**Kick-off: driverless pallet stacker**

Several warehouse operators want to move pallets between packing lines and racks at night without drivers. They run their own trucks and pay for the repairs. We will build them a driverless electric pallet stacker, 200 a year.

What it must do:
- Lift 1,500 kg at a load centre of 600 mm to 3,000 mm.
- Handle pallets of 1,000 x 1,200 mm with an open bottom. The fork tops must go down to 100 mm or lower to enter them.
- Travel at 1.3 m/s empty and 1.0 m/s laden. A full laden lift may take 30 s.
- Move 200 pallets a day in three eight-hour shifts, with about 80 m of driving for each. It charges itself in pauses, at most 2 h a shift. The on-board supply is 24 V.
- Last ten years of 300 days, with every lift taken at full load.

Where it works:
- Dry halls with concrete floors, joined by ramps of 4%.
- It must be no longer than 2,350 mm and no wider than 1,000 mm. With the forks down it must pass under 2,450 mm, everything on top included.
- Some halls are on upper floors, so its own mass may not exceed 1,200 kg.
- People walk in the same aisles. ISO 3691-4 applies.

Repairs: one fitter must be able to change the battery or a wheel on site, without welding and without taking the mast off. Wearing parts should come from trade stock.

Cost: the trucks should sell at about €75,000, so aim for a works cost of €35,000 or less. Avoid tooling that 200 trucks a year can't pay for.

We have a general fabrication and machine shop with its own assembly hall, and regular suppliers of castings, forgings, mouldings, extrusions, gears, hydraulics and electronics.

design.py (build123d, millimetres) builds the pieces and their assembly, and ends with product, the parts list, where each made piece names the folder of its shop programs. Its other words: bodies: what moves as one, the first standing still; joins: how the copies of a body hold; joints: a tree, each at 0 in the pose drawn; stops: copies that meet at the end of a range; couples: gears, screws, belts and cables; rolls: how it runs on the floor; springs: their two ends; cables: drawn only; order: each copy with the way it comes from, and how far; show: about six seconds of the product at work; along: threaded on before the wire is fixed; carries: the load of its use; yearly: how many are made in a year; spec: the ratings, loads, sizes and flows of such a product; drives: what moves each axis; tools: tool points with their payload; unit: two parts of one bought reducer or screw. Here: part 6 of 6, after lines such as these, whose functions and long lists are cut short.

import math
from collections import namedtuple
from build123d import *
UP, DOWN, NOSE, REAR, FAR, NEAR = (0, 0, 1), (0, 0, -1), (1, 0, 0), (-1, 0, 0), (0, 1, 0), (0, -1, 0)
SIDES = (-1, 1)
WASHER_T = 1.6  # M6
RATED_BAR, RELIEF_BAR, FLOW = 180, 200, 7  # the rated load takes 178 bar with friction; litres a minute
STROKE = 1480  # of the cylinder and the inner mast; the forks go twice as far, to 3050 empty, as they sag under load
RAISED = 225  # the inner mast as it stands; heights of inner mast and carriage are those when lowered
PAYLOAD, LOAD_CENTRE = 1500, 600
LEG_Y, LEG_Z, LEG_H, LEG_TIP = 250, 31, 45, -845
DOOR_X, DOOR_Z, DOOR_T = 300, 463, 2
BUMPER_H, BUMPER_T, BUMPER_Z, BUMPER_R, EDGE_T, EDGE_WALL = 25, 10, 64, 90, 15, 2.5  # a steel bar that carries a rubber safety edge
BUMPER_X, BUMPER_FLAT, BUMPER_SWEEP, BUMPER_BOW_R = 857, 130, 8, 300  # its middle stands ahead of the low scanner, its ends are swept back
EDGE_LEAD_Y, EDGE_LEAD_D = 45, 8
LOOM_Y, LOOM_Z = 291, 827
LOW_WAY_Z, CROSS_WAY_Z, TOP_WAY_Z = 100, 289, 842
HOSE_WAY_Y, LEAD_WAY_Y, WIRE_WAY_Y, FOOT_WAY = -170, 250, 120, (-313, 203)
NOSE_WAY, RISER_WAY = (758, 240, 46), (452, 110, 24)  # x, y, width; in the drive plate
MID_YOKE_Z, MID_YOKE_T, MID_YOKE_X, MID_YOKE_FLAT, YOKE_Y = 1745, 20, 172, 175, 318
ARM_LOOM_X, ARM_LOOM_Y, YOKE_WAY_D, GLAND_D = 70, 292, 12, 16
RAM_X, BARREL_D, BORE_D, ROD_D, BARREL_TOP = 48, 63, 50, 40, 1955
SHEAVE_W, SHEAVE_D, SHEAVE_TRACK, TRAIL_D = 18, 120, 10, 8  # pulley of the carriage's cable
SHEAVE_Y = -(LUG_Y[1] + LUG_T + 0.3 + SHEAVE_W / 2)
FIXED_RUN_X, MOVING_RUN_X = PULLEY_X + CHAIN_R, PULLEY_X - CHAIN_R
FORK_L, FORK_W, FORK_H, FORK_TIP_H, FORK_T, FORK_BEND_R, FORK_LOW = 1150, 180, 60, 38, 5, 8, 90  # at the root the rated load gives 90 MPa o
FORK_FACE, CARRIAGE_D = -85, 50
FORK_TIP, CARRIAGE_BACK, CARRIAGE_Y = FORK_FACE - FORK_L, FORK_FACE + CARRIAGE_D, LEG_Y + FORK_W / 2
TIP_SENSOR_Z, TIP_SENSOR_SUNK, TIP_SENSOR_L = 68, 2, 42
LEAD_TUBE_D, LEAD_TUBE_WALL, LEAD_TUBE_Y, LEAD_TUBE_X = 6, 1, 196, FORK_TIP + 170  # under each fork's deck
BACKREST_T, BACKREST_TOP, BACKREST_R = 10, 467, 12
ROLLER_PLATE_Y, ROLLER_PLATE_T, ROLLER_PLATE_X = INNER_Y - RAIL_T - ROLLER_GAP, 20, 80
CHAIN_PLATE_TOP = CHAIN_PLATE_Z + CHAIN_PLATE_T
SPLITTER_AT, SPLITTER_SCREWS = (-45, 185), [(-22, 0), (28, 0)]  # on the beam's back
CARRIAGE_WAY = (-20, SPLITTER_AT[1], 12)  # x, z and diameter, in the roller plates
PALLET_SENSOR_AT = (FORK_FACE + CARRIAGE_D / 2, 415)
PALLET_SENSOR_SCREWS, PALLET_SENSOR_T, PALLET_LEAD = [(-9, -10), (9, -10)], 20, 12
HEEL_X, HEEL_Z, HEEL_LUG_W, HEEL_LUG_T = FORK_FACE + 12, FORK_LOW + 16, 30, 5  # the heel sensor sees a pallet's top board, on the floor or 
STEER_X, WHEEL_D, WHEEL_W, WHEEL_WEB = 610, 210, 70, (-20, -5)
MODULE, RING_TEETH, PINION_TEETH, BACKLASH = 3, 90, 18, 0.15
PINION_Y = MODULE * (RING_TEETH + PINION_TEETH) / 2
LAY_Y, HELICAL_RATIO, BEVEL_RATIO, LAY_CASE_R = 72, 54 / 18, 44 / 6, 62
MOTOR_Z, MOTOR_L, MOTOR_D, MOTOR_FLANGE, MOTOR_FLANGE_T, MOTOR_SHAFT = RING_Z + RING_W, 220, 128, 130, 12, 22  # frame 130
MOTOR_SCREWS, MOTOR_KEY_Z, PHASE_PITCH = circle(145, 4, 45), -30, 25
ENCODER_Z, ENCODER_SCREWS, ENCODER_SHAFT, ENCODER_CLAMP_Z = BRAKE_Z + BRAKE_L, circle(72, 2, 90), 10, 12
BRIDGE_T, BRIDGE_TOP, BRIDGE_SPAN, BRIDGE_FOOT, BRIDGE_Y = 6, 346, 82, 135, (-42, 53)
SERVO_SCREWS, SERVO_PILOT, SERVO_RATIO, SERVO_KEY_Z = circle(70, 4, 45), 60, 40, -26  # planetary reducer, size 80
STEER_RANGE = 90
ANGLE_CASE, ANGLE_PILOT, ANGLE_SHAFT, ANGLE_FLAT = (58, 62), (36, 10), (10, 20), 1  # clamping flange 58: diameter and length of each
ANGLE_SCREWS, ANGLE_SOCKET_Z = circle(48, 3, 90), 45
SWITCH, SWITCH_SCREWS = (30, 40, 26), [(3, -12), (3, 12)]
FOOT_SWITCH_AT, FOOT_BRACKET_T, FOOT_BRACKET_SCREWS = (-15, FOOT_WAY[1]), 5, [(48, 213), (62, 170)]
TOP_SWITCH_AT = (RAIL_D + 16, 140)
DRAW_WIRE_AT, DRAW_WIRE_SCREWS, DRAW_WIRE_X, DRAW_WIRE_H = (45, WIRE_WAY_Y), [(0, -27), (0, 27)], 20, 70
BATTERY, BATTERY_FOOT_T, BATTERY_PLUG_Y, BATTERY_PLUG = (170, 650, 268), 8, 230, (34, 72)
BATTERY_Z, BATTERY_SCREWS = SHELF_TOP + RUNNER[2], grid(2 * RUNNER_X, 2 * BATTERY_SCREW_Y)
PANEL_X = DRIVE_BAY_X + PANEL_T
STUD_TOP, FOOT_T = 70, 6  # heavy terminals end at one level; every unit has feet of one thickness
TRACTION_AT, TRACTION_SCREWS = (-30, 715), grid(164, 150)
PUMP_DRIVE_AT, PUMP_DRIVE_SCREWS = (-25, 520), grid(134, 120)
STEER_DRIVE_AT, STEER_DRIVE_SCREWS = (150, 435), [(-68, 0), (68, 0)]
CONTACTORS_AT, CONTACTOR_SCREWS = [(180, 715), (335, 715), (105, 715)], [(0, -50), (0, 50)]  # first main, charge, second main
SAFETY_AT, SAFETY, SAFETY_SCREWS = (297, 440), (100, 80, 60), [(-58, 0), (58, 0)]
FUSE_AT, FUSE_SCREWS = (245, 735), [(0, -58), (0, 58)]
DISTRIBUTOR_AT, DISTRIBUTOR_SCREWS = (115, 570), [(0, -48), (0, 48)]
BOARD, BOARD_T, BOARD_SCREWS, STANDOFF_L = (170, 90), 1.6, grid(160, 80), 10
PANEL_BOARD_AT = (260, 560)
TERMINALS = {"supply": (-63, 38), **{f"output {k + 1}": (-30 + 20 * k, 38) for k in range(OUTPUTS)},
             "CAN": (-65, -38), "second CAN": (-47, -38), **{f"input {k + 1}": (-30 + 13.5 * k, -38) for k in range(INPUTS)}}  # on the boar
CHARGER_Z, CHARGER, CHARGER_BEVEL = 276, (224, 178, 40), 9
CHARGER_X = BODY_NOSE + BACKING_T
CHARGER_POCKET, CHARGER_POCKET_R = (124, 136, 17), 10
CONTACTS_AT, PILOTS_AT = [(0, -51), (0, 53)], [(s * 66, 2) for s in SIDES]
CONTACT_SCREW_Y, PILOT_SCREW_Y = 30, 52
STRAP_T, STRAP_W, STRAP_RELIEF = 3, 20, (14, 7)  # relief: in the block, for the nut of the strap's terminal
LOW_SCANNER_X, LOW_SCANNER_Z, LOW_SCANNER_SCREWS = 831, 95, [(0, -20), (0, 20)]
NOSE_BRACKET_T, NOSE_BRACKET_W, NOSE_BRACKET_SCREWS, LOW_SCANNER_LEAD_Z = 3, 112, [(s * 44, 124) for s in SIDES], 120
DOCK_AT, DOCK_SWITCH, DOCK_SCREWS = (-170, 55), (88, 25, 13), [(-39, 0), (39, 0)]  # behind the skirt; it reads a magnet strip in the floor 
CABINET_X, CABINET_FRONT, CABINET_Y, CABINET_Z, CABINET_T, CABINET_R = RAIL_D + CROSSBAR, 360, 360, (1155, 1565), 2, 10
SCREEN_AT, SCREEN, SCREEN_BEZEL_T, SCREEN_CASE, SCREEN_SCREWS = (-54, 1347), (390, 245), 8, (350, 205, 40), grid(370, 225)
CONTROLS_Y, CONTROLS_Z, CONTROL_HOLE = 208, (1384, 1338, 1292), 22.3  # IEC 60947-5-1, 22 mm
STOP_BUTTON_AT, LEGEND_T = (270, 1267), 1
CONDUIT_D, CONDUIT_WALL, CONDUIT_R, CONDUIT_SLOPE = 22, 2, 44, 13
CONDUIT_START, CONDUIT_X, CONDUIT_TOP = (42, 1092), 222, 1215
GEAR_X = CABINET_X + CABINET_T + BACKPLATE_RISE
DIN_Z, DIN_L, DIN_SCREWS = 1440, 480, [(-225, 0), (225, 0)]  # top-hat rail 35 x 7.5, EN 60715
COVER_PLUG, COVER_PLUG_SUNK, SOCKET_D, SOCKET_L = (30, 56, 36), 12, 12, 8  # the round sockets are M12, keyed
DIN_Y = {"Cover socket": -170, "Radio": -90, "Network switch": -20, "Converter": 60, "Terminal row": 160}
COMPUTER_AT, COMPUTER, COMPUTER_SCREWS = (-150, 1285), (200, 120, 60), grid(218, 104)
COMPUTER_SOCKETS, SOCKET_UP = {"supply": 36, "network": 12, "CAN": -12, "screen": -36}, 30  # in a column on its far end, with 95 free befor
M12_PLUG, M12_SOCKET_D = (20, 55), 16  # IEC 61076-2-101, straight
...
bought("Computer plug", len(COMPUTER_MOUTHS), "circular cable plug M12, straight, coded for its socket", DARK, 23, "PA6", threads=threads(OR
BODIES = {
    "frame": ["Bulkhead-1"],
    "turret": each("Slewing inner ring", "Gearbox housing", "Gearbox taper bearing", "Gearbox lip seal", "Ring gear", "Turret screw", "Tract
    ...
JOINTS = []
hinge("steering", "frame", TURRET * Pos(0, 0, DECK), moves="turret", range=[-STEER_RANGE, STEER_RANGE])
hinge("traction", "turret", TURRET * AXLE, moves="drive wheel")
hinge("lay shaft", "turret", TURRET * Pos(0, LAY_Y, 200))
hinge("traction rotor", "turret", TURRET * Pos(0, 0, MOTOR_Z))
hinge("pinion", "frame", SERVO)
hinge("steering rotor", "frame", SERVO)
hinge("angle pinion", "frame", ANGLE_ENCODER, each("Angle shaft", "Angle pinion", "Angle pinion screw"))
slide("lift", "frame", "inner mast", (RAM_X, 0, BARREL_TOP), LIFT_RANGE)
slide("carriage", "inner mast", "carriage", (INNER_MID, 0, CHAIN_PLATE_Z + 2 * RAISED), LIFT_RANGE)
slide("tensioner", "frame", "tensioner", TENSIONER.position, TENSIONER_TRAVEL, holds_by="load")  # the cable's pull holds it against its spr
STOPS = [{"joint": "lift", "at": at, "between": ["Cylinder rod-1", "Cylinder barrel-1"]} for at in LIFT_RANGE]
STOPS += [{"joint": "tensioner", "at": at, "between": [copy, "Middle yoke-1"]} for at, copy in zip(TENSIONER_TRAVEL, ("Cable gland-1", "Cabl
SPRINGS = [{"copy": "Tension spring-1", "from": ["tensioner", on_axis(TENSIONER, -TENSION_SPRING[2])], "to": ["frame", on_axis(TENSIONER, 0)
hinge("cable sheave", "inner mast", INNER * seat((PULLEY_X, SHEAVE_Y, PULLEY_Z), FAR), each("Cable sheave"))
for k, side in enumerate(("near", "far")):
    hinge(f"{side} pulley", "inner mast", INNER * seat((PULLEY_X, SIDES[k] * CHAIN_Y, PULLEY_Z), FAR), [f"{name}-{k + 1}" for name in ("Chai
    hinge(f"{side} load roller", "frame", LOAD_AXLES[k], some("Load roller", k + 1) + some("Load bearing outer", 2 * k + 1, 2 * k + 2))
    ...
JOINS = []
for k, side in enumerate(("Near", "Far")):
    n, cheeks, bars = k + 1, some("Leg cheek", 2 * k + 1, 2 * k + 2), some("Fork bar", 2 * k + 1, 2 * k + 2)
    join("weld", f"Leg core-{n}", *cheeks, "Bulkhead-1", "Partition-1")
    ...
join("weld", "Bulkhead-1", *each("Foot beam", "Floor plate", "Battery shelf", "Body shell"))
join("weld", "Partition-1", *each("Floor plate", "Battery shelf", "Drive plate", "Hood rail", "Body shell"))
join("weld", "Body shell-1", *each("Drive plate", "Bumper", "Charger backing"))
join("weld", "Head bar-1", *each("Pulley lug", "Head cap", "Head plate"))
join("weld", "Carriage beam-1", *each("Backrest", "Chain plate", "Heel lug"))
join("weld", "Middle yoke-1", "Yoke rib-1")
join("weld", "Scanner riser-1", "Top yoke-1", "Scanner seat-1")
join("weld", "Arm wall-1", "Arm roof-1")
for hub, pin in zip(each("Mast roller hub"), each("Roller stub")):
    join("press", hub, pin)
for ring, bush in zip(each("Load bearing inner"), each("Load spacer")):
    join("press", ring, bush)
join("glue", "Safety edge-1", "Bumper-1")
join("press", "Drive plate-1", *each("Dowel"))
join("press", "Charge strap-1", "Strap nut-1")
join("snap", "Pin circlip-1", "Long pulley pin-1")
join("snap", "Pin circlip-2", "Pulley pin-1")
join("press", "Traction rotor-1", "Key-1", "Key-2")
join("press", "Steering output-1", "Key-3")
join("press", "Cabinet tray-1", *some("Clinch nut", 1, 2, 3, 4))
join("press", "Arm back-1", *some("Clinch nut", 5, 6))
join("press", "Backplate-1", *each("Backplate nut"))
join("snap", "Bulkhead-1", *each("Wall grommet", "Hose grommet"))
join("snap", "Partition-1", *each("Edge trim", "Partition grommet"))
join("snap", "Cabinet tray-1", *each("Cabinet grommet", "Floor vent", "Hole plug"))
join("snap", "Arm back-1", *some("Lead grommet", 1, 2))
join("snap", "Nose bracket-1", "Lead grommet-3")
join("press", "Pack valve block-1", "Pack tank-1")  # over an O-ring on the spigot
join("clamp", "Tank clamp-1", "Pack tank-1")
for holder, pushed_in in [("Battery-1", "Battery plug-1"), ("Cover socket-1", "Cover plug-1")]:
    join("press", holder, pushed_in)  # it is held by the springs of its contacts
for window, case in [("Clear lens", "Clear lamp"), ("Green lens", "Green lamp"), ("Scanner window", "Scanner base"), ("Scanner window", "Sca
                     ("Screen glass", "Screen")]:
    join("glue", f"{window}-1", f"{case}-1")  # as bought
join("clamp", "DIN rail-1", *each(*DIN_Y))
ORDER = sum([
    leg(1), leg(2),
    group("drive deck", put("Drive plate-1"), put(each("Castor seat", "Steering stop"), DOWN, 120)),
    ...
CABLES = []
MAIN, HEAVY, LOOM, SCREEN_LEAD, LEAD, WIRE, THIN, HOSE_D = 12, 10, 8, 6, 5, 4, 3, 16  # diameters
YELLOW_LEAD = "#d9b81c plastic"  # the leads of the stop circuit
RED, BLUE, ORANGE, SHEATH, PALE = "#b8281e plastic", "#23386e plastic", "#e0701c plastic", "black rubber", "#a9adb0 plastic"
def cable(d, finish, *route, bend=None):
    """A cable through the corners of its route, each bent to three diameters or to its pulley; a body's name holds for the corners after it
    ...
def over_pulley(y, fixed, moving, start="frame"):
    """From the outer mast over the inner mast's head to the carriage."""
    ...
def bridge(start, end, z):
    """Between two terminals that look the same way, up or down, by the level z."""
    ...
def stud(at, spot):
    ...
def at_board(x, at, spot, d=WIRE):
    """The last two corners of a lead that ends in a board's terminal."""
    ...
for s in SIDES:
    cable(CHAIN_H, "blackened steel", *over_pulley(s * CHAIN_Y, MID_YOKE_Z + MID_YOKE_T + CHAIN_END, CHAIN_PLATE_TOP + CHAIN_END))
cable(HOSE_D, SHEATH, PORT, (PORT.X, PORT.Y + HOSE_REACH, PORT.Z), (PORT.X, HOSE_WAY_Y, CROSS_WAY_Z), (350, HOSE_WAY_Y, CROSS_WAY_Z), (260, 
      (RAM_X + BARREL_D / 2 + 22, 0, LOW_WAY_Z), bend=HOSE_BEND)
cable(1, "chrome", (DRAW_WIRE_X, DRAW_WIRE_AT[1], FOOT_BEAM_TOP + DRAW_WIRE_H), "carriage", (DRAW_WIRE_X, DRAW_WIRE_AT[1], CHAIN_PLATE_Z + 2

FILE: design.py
# Heavy cables; they lie on the studs, in one plane
HEAVY_X, LIGHT_X, PLUG_TOP, HIGH_Z, LOOP_Z = PANEL_X + STUD_TOP + 3, PANEL_X + 28, BATTERY_Z + BATTERY[2] + 50, 850, 820
FUSE_IN, FUSE_OUT = [stud(FUSE_AT, spot) for spot in FUSE_STUDS]
FIRST_OUT, MAIN_IN, CHARGE_OUT, CHARGE_IN, MAIN_OUT, SECOND_IN = [stud(at, spot) for at in CONTACTORS_AT for spot in CONTACTOR_STUDS]
TRACTION_PLUS, TRACTION_MINUS, *PHASES = [stud(TRACTION_AT, spot) for spot in TRACTION_STUDS]
PUMP_PLUS, PUMP_MINUS, *PUMP_OUTS = [stud(PUMP_DRIVE_AT, spot) for spot in PUMP_DRIVE_STUDS]
cable(MAIN, RED, *bridge((DOOR_X, FUSE_IN[1], PLUG_TOP), FUSE_IN, HIGH_Z))
cable(MAIN, BLUE, (DOOR_X, BATTERY_PLUG_Y - 15, PLUG_TOP), (DOOR_X, BATTERY_PLUG_Y - 15, HIGH_Z), (DOOR_X + 40, TRACTION_MINUS[1], HIGH_Z), (*TRACTION_MINUS[:2], HIGH_Z), TRACTION_MINUS)
for start, end in [(FUSE_OUT, MAIN_IN), (FIRST_OUT, SECOND_IN), (MAIN_OUT, TRACTION_PLUS)]:
    cable(MAIN, RED, start, end)
for start, end in [(FUSE_OUT, CHARGE_OUT), (TRACTION_PLUS, PUMP_PLUS)]:
    cable(HEAVY, RED, start, end)
cable(HEAVY, BLUE, TRACTION_MINUS, PUMP_MINUS)
for k, phase in enumerate(PHASES):
    gland = (STEER_X + MOTOR_D / 2 + 19, (k - 1) * PHASE_PITCH)
    cable(HEAVY, ORANGE, phase, (*phase[:2], LOOP_Z), "turret", (*gland, LOOP_Z), (*gland, MOTOR_Z + 199))
for start, spot, y, finish in zip(PUMP_OUTS, PACK_STUDS, (-135, -160), (RED, BLUE)):
    end = (PACK * Pos(*spot)).position
    cable(HEAVY, finish, start, (HEAVY_X, y, start[2]), (HEAVY_X, y, end.Z), (HEAVY_X, end.Y, end.Z))
POCKET_X, CHARGE_Z = CHARGER_X + CHARGER_POCKET[2], CHARGER_Z + CONTACTS_AT[0][1]
cable(HEAVY, RED, (POCKET_X - STRAP_T - WASHER_T - 6, 0, CHARGE_Z), (760, 0, CHARGE_Z), (754, 250, CHARGE_Z), (754, 250, 400), (*CHARGE_IN[:2], 480), CHARGE_IN)
cable(HEAVY, BLUE, (POCKET_X - WASHER_T - 6, CONTACT_SCREW_Y, CHARGE_Z), (774, CONTACT_SCREW_Y, CHARGE_Z), (768, 228, CHARGE_Z), (768, 228, 380), (520, 228, 385), (*PUMP_MINUS[:2], 400), PUMP_MINUS)

# Leads of the drive bay
LOW_FACE, HIGH_FACE = PANEL_X + 40, PANEL_X + 58  # of the flat and the deep units
(SPLIT_Y, SPLIT_Z), (SERVO_Y, SERVO_Z) = DISTRIBUTOR_AT, STEER_DRIVE_AT
panel_board = lambda name, d=WIRE: at_board(PANEL_X, PANEL_BOARD_AT, TERMINALS[name], d)
below = lambda name, z, d=WIRE: [(*panel_board(name, d)[0][:2], z), *panel_board(name, d)]
out_of = lambda face, y, z, x: [(face, y, z), (x, y, z)]  # the first two corners of a lead that leaves a unit's face
into = lambda face, y, z, x: out_of(face, y, z, x)[::-1]
cable(WIRE, RED, *bridge(FUSE_OUT, (LIGHT_X, SPLIT_Y + 18, SPLIT_Z + 40), 645))
cable(LEAD, RED, MAIN_OUT, (*MAIN_OUT[:2], 660), *into(LOW_FACE, SPLIT_Y - 8, SPLIT_Z + 32, HEAVY_X))
cable(LEAD, BLUE, PUMP_MINUS, (520, 20, SPLIT_Z + 20), *into(LOW_FACE, SPLIT_Y - 12, SPLIT_Z + 20, 520))
cable(LOOM, SHEATH, (LIGHT_X, SPLIT_Y, SPLIT_Z - 40), (LIGHT_X, SPLIT_Y, SERVO_Z + 38))
corner, end = panel_board("supply", LEAD)
cable(LEAD, SHEATH, (corner[0], SPLIT_Y + 25, corner[2]), corner, end)
for (y, z), d, x, start in zip(SERVO_PLUGS, (LOOM, LEAD), (525, 505), (PINION_Y, PINION_Y + 25)):
    cable(d, ORANGE, *out_of(LOW_FACE, start, SERVO_Z + 20, x), (x, PINION_Y, BRIDGE_TOP + z), (STEER_X - y, PINION_Y, BRIDGE_TOP + z))
y, z = CONTACTORS_AT[1]
cable(WIRE, PALE, (LIGHT_X, y - 20, z - 40), (LIGHT_X, y - 20, 632), *below("output 2", 632))
cable(LEAD, PALE, (LIGHT_X, SPLIT_Y - 25, SPLIT_Z + 30), (LIGHT_X, 20, SPLIT_Z + 30), (LIGHT_X, 20, TRACTION_AT[1] - 67))  # CAN and the logic's supply, on from drive to drive
cable(LEAD, PALE, (LIGHT_X, -40, TRACTION_AT[1] - 67), (LIGHT_X, -40, PUMP_DRIVE_AT[1] + 52))
cable(LEAD, PALE, (LIGHT_X, 20, PUMP_DRIVE_AT[1] - 52), (LIGHT_X, 20, SERVO_Z), (LIGHT_X, SERVO_Y - 60, SERVO_Z))
cable(WIRE, PALE, (LIGHT_X, SERVO_Y + 45, SERVO_Z + 38), *below("CAN", 500))
cable(LEAD, PALE, *out_of(HIGH_FACE, 15, 765, 530), (560, 20, 780), "turret", (STEER_X + 66, 37, 780), (STEER_X + 66, 37, MOTOR_Z + 185))  # Hall sensors
ENCODER_PLUG_Z = ENCODER_Z + 26
on_encoder = lambda s, z: ["turret", (STEER_X + s * 58, 0, z), (STEER_X + s * 58, 0, ENCODER_PLUG_Z), (STEER_X + s * 38, 0, ENCODER_PLUG_Z)]
cable(LEAD, PALE, *out_of(HIGH_FACE, -20, 775, 530), (560, -10, 792), *on_encoder(1, 792))
RISER_X, RISER_Y, _ = RISER_WAY
REAR_SWITCH, NOSE_SWITCH = sorted(((place * Pos(0, 0, SWITCH[2])).position for place in STEER_SWITCHES), key=lambda spot: spot.X)
cable(WIRE, SHEATH, *bridge(tuple(REAR_SWITCH), (RISER_X, RISER_Y - 4, SERVO_Z - 38), 205))
cable(WIRE, SHEATH, NOSE_SWITCH, (NOSE_SWITCH.X, NOSE_SWITCH.Y, 200), (NOSE_SWITCH.X, 160, 200), (RISER_X, 160, 200), (RISER_X, RISER_Y + 4, 200), (RISER_X, RISER_Y + 4, SERVO_Z - 38))
cable(WIRE, SHEATH, (DRAW_WIRE_AT[0] + 30, WIRE_WAY_Y, LOW_WAY_Z), (DOOR_X, WIRE_WAY_Y, LOW_WAY_Z), (365, LEAD_WAY_Y - 5, CROSS_WAY_Z), (LIGHT_X, LEAD_WAY_Y - 5, CROSS_WAY_Z),
      (LIGHT_X, 218, 390), *below("second CAN", 490))
for s, name, x, (u, v), z in [(-1, "input 1", 784, (776, 241), 492), (1, "input 2", 779, (769, 249), 500)]:
    y = s * (PILOT_SCREW_Y - 6)
    cable(THIN, PALE, (POCKET_X - WASHER_T - 7, s * PILOT_SCREW_Y, CHARGER_Z + PILOTS_AT[0][1]), (POCKET_X - 11, y, 238), (x, y, 238), (x, 200, 238), (u, v, 238), (u, v, z), *below(name, z))

cable(WIRE, PALE, (DOOR_X + 12, BATTERY_PLUG_Y, PLUG_TOP), (DOOR_X + 12, BATTERY_PLUG_Y, LOOM_Z + 5), (350, 283, LOOM_Z + 5), (LOW_FACE, 283, LOOM_Z + 5), (LOW_FACE, 283, 560),
      *into(PANEL_X + STANDOFF_L + BOARD_T, PANEL_BOARD_AT[0] + TERMINALS["CAN"][0] - 4, PANEL_BOARD_AT[1] + TERMINALS["CAN"][1], LOW_FACE))

# Leads of the safety relay
RELAY_FACE, RELAY_FOOT, RELAY_TOP = PANEL_X + SAFETY[2], SAFETY_AT[1] - SAFETY[1] / 2, SAFETY_AT[1] + SAFETY[1] / 2
relay = lambda across, up, x: out_of(RELAY_FACE, SAFETY_AT[0] + across, SAFETY_AT[1] + up, x)
cable(LEAD, SHEATH, *relay(-42, 32, 511), (511, 255, 575), *into(LOW_FACE, SPLIT_Y + 18, SPLIT_Z + 5, 511))  # its supply
y, z = PANEL_BOARD_AT[0] + TERMINALS["output 1"][0], PANEL_BOARD_AT[1] + TERMINALS["output 1"][1]
cable(THIN, PALE, *relay(-32, 32, 502), (502, 265, z), *into(PANEL_X + STANDOFF_L + BOARD_T, y, z, 502))
cable(THIN, PALE, *below("input 3", RELAY_TOP))
for (y, z), across, high in zip(CONTACTORS_AT[::2], (-12, -22), (645, 620)):  # coil and mirror contact
    cable(LEAD, YELLOW_LEAD, *relay(across, 32, 514), (514, SAFETY_AT[0] + across, high), (514, y, high), *into(HIGH_FACE, y, z - 25, 514))
cable(LEAD, YELLOW_LEAD, (LOW_FACE - 4, SAFETY_AT[0] - SAFETY[0] / 2, SERVO_Z + 20), (LOW_FACE - 4, SERVO_Y + 60, SERVO_Z + 20))  # torque off, to each drive
cable(LEAD, YELLOW_LEAD, *relay(-42, -32, 514), (514, 35, RELAY_FOOT + 8), *into(HIGH_FACE, 35, PUMP_DRIVE_AT[1] - 30, 514))
cable(LEAD, YELLOW_LEAD, *relay(-42, -20, 530), (530, 62, RELAY_FOOT + 20), (530, 62, 630), *into(HIGH_FACE, 15, TRACTION_AT[1] - 45, 530))
cable(LEAD, YELLOW_LEAD, *relay(-42, 4, 556), (556, 255, 700), (575, 60, 770), "turret", (STEER_X + 48, -22, 770), (STEER_X + 48, -22, ENCODER_Z))  # brake
cable(LEAD, PALE, *relay(-32, 4, 564), (564, 265, 680), (560, 90, 750), *on_encoder(-1, 750))
COIL = (PACK * Pos(89, -22, 40)).position
cable(WIRE, YELLOW_LEAD, (440, 270, RELAY_FOOT), (440, 270, 350), (440, -80, 350), (COIL.X, -128, 400), (COIL.X, -128, 485), (COIL.X, -200, 660), (COIL.X, COIL.Y, 660), COIL)  # lowering valve
cable(WIRE, SHEATH, (FOOT_SWITCH_AT[0] + SWITCH[0] / 2, *FOOT_WAY), (DOOR_X, *FOOT_WAY), (340, LEAD_WAY_Y + 5, CROSS_WAY_Z), (LIGHT_X, LEAD_WAY_Y + 5, CROSS_WAY_Z), (LIGHT_X, LEAD_WAY_Y + 5, RELAY_FOOT))
cable(LEAD, SHEATH, (LOW_SCANNER_X - 28, 0, LOW_SCANNER_LEAD_Z), (770, 0, LOW_SCANNER_LEAD_Z), (746, 230, LOW_SCANNER_LEAD_Z), (746, 230, 340), (640, 275, 370), *relay(-20, -32, 560)[::-1])
cable(LEAD, SHEATH, (BUMPER_X + BUMPER_T / 2, EDGE_LEAD_Y, BUMPER_Z), (766, EDGE_LEAD_Y, BUMPER_Z), (741, 241, BUMPER_Z), (741, 241, 320), (640, 290, 360), *relay(-8, -32, 560)[::-1])
x, y, z = (DOCK * Pos(-DOCK_SWITCH[0] / 2, 0, DOCK_SWITCH[2] / 2)).position
cable(WIRE, YELLOW_LEAD, (x, y, z), (x, y + 25, z), (x, y + 70, 92), (x, 257, 92), (x, 257, 310), (650, 305, 345), *relay(4, -32, 560)[::-1])
x, y, z = (ANGLE_ENCODER * Pos(0, ANGLE_CASE[0] / 2 + SOCKET_L, ANGLE_SOCKET_Z)).position
cable(LEAD, YELLOW_LEAD, (x, y, z), (x, y + 70, z), (x, 190, 450), (640, 255, 455), *relay(-8, 4, 575)[::-1])

# The two looms up the mast: the near one from the safety relay to the cover's socket, the far one from the distributor to the terminal row
TOP_Z, UNDER_Z = DIN_Z + 80, DIN_Z - 86
din = lambda name, x, across, way: (GEAR_X + x, DIN_Y[name] + across, DIN_Z + way * DIN_SIZES[name][1] / 2)
cabinet_board = lambda name, d=WIRE: at_board(GEAR_X, CABINET_BOARD_AT, TERMINALS[name], d)
LOOM_STARTS = [[*relay(10, 25, 541), (541, SAFETY_AT[0] + 10, 740), (541, 50, 805), (490, 50, LOOM_Z), (230, 50, LOOM_Z)],
               [*out_of(LOW_FACE, SPLIT_Y + 5, SPLIT_Z - 10, 527), (527, 175, LOOM_Z), (230, 175, LOOM_Z)]]
for s, start, end in zip(SIDES, LOOM_STARTS, (din("Cover socket", 28, -10, -1), din("Terminal row", 28, 35, -1))):
    (u, v), (turn_x, turn_z), riser = CONDUIT_START, conduit_corner(), 8
    cable(HEAVY, SHEATH, *start, (230, s * LOOM_Y, LOOM_Z), (riser, s * LOOM_Y, LOOM_Z), (riser, s * LOOM_Y, v - (u - riser) * math.tan(math.radians(CONDUIT_SLOPE))),
          (turn_x, s * LOOM_Y, turn_z), *bridge((turn_x, s * LOOM_Y, CONDUIT_TOP), end, UNDER_Z)[1:], bend=35)

# Leads of the cabinet
PLUG_X, PLUG_END, _ = (COMPUTER_PLUGS[0] * Pos(0, 0, M12_PLUG[1] - SOCKET_L)).position
computer = lambda name, y: [(PLUG_X, run, COMPUTER_AT[1] + COMPUTER_SOCKETS[name]) for run in (PLUG_END, y)]  # the first two corners of a lead that leaves its plug
for start, end, z in [(din("Terminal row", 30, -40, 1), din("Converter", 30, 10, 1), TOP_Z - 10), (din("Converter", 55, -10, 1), din("Network switch", 55, 10, 1), TOP_Z - 5),
                      *[(din("Network switch", x, -10, 1), din("Radio", x, 10, 1), TOP_Z - 5) for x in (48, 60)],
                      (din("Cover socket", 15, 0, 1), din("Terminal row", 15, -25, 1), TOP_Z - 5)]:
    cable(WIRE, PALE, *bridge(start, end, z))
end = din("Converter", SOCKET_UP, -10, -1)
cable(WIRE, PALE, *computer("supply", end[1]), end)
end, (start, corner) = din("Network switch", 68, 0, -1), computer("network", 26)
cable(LEAD, BLUE, start, corner, (end[0], *corner[1:]), (*end[:2], 1325), end)
x, y, z = din("Radio", RADIO_SOCKET_UP, 0, 1)
cable(THIN, SHEATH, (x, y, z + COAX_SOCKET[1]), (x, y, CABINET_Z[1] - ANTENNA_STUD[1]))  # coaxial
for name, across in [("supply", -45), ("output 1", -30), ("output 2", -10)]:
    start = din("Terminal row", 26, across, -1)
    cable(WIRE, PALE, start, (*start[:2], UNDER_Z + 25), (*cabinet_board(name)[0][:2], UNDER_Z - 10), *cabinet_board(name))
_, end = cabinet_board("CAN")
cable(WIRE, PALE, *computer("CAN", 25), (PLUG_X + 16, *end[1:]), end)
ROW_FACE = GEAR_X + DIN_SIZES["Terminal row"][2]
for k, name in enumerate(["second CAN", *[f"input {n}" for n in range(1, 8)]]):
    x, y, z = cabinet_board(name)[1]
    cable(THIN, PALE, *out_of(ROW_FACE, DIN_Y["Terminal row"] - 45 + 12 * k, DIN_Z - 10, ROW_FACE + 14), *into(x, y, z, ROW_FACE + 14))

# The cover's harness runs from control to control and ends in one plug. It and the screen's lead hang in loops that let the cover stand 250 off.
BLOCK_BACK = CABINET_T + 46  # from the cover's face to a contact block's terminals
(x, z), y = STOP_BUTTON_AT, CABINET_Y - BLOCK_BACK
cable(LEAD, YELLOW_LEAD, *mirrored_v((x, -y, z - 8), (x, 30 - y, z - 8), (335, 60 - y, 1200)))
KEY_Z, START_Z, RESET_Z = CONTROLS_Z
BLOCK_X = CABINET_FRONT - BLOCK_BACK
cable(LEAD, YELLOW_LEAD, (x, y, z + 8), *into(BLOCK_X, CONTROLS_Y, RESET_Z - 9, x))
for low, high in [(RESET_Z, START_Z), (START_Z, KEY_Z)]:
    cable(LEAD, SHEATH, *out_of(BLOCK_X, CONTROLS_Y + 8, low + 3, BLOCK_X - 20), *into(BLOCK_X, CONTROLS_Y + 8, high - 9, BLOCK_X - 20))
PLUG_FOOT = (COVER_SOCKET * Pos(0, -COVER_PLUG[1] / 2, DIN_SIZES["Cover socket"][2] + 24)).position
cable(LOOM, SHEATH, *out_of(BLOCK_X, CONTROLS_Y - 8, KEY_Z + 8, 280), (280, 150, 1180), (PLUG_FOOT.X, PLUG_FOOT.Y, 1180), PLUG_FOOT)
cable(SCREEN_LEAD, SHEATH, *out_of(CABINET_FRONT - SCREEN_CASE[2] - SOCKET_L, SCREEN_AT[0] + SCREEN_SOCKET[0], SCREEN_AT[1] + SCREEN_SOCKET[1], 270), (270, 86, 1168),
      (PLUG_X, 30, 1168), *computer("screen", 30)[::-1])

# Leads of the mast, the arm and the carriage
TOP_LEAD_Z = MID_YOKE_Z - SWITCH[2] / 2
cable(WIRE, SHEATH, (TOP_SWITCH_AT[0] + SWITCH[0] / 2, TOP_SWITCH_AT[1], TOP_LEAD_Z), *bridge((*ROOF_WAYS[1][:2], TOP_LEAD_Z), din("Terminal row", 38, 15, 1), TOP_Z + 20))
raised = lambda *corners: ["carriage", *[(x, y, z + 2 * RAISED) for x, y, z in corners]]
(WAY_X, WAY_Z, _), SOCKET_Y = CARRIAGE_WAY, SPLITTER_AT[0]
cable(TRAIL_D, SHEATH, *bridge(din("Terminal row", 22, 25, 1), ROOF_WAYS[0], TOP_Z + 12)[:3], (ROOF_WAY_X, TRAIL_WAY_Y, 1620), (FIXED_RUN_X, SHEAVE_Y, 1580),
      *over_pulley(SHEAVE_Y, MID_YOKE_Z + TENSIONER_TOP, CHAIN_PLATE_TOP, "tensioner"), *raised(*bridge((MOVING_RUN_X, SHEAVE_Y, 0), (WAY_X, SOCKET_Y, WAY_Z - 17), WAY_Z - 50)[1:]))
for s in SIDES:
    y, tip = s * LEAD_TUBE_Y, FORK_TIP + TIP_SENSOR_SUNK + TIP_SENSOR_L
    cable(THIN, SHEATH, *raised((tip, s * LEG_Y, TIP_SENSOR_Z), (tip + 20, s * LEG_Y, TIP_SENSOR_Z), (LEAD_TUBE_X - 25, y, LEAD_TUBE_Z), (WAY_X, y, LEAD_TUBE_Z), (WAY_X, y, WAY_Z - 2),
                                (WAY_X, SOCKET_Y + s * 18, WAY_Z - 2)))
cable(THIN, SHEATH, *raised((HEEL_X + TIP_SENSOR_L, 0, HEEL_Z), (WAY_X + 5, 0, HEEL_Z), (WAY_X + 5, 0, WAY_Z + 10), (WAY_X + 5, SOCKET_Y + 18, WAY_Z + 10)))
BEAM_X, PALLET_LEAD_Z = PALLET_SENSOR_AT[0], PALLET_SENSOR_AT[1] + PALLET_LEAD
cable(THIN, PALE, *raised((BEAM_X, -CARRIAGE_Y - BACKREST_T, PALLET_LEAD_Z), (BEAM_X, 40 - CARRIAGE_Y, PALLET_LEAD_Z), (WAY_X, -ROLLER_PLATE_Y - 14, PALLET_LEAD_Z),
                          (WAY_X, -ROLLER_PLATE_Y - 14, WAY_Z + 2), (WAY_X, SOCKET_Y - 18, WAY_Z + 2)))
LAMP_TOP, ARM_MID = ARM_Z + 16, ARM_Z + 44
on_splitter = lambda along, across, up: tuple((ARM_SPLITTER * Pos(along, across, up)).position)
ARM_RUNS = [bridge(ARM_WAYS[0], (SCANNER_X, 0, ARM_TOP - SOCKET_L), ARM_MID)[1:], [(*ARM_WAYS[1][:2], ARM_MID - 6), on_splitter(8, 110, 35), on_splitter(8, 55, 14), on_splitter(8, 17, 14)]]
for s, start, way, run in zip(SIDES, (din("Network switch", 35, -10, 1), din("Terminal row", 35, 40, 1)), ARM_WAYS, ARM_RUNS):
    y = s * ARM_LOOM_Y
    cable(LOOM, SHEATH, *bridge(start, (start[0], y, 0), BACK_WAY_Z)[:3], (ARM_LOOM_X, y, BACK_WAY_Z), (ARM_LOOM_X, y, 1825), (45, y, 1975), (45, y, 2065), (110, y, 2073), (170, y, 2030),
          (*way[:2], 2000), *run)
for s in SIDES:
    cable(WIRE, PALE, *bridge(on_splitter(-8, s * 8, 24), (LAMP_X, s * LAMP_Y, LAMP_TOP), ARM_MID + 14))
start = on_splitter(18, 0, 14)
cable(WIRE, PALE, start, (RANGER_X - 16, *start[1:]))

TRACTION_RATIO, STEER_RATIO = HELICAL_RATIO * BEVEL_RATIO, SERVO_RATIO * RING_TEETH / PINION_TEETH
MOTOR_SPEED = 3000 * 6  # degrees a second, of both motors
RAM_AREA = math.pi * BORE_D ** 2 / 4
LOAD_POINT = [FORK_FACE - LOAD_CENTRE, 0, FORK_LOW + 2 * RAISED]

product = {
    "name": "Autonomous pallet stacker",
    "yearly": 200,
    "pieces": PIECES,
    "bodies": BODIES,
    "joins": JOINS,
    "joints": JOINTS,
    "stops": STOPS,
    "springs": SPRINGS,
    "couples": [
        {"follows": "carriage", "drive": "lift", "ratio": 1, "cable": True},  # by two leaf chains
        {"follows": "pinion", "drive": "steering", "ratio": -RING_TEETH / PINION_TEETH, "between": ["Steering pinion-1", "Ring gear-1"]},
        {"follows": "angle pinion", "drive": "steering", "ratio": -RING_TEETH / PINION_TEETH, "between": ["Angle pinion-1", "Ring gear-1"]},
        {"follows": "steering rotor", "drive": "pinion", "ratio": SERVO_RATIO, "between": ["Steering rotor-1", "Steering output-1"], "unit": True},
        {"follows": "lay shaft", "drive": "traction", "ratio": -BEVEL_RATIO, "between": ["Gearbox lay shaft-1", "Gearbox output-1"], "unit": True},
        {"follows": "traction rotor", "drive": "lay shaft", "ratio": -HELICAL_RATIO, "between": ["Gearbox input-1", "Gearbox lay shaft-1"], "unit": True},
    ],
    "drives": [
        {"joint": "traction", "by": ["Traction stator-1", "Traction rotor-1"], "rated": round(4.8 * TRACTION_RATIO * 0.92), "peak": round(12 * TRACTION_RATIO * 0.92),
         "speed": round(MOTOR_SPEED / TRACTION_RATIO), "brake": True},
        {"joint": "steering", "by": ["Steering motor-1", "Steering rotor-1"], "rated": round(1.27 * STEER_RATIO * 0.8), "peak": round(2.5 * STEER_RATIO * 0.8),
         "speed": round(MOTOR_SPEED / STEER_RATIO)},
        {"joint": "lift", "by": ["Cylinder barrel-1", "Cylinder rod-1"], "rated": round(RATED_BAR / 10 * RAM_AREA), "peak": round(RELIEF_BAR / 10 * RAM_AREA),
         "speed": round(FLOW * 1e6 / 60 / RAM_AREA), "brake": True},  # the pack's check valve holds the load
    ],
    "tools": [{"on": "Fork-1", "at": LOAD_POINT, "payload_kg": PAYLOAD}],
    "rolls": {"along": NOSE, "driven_by": "traction", "wheels": [["traction", "Drive wheel tyre-1"], ["near load roller", "Load roller-1"], ["far load roller", "Load roller-2"],
                                                                 ["near castor wheel", "Castor wheel-1"], ["far castor wheel", "Castor wheel-2"]]},
    "carries": [{"on": each("Fork"), "newtons": round(PAYLOAD * 9.81)}],
    "cables": CABLES,
    "order": ORDER,
    "show": [
        {"move": {"lift": -RAISED}, "seconds": 0.8},
        {"move": {"traction": -360}, "seconds": 1.2},
        {"move": {"lift": STROKE - RAISED}, "seconds": 2},
        {"move": {"traction": 0}, "seconds": 1.2},
        {"move": {"lift": 0, "steering": STEER_RANGE}, "seconds": 1.6},
        {"move": {"steering": 0}, "seconds": 0.8},
    ],
    "spec": {"grams": 1_000_000, "volts": 24, "run_hours": 8},
}
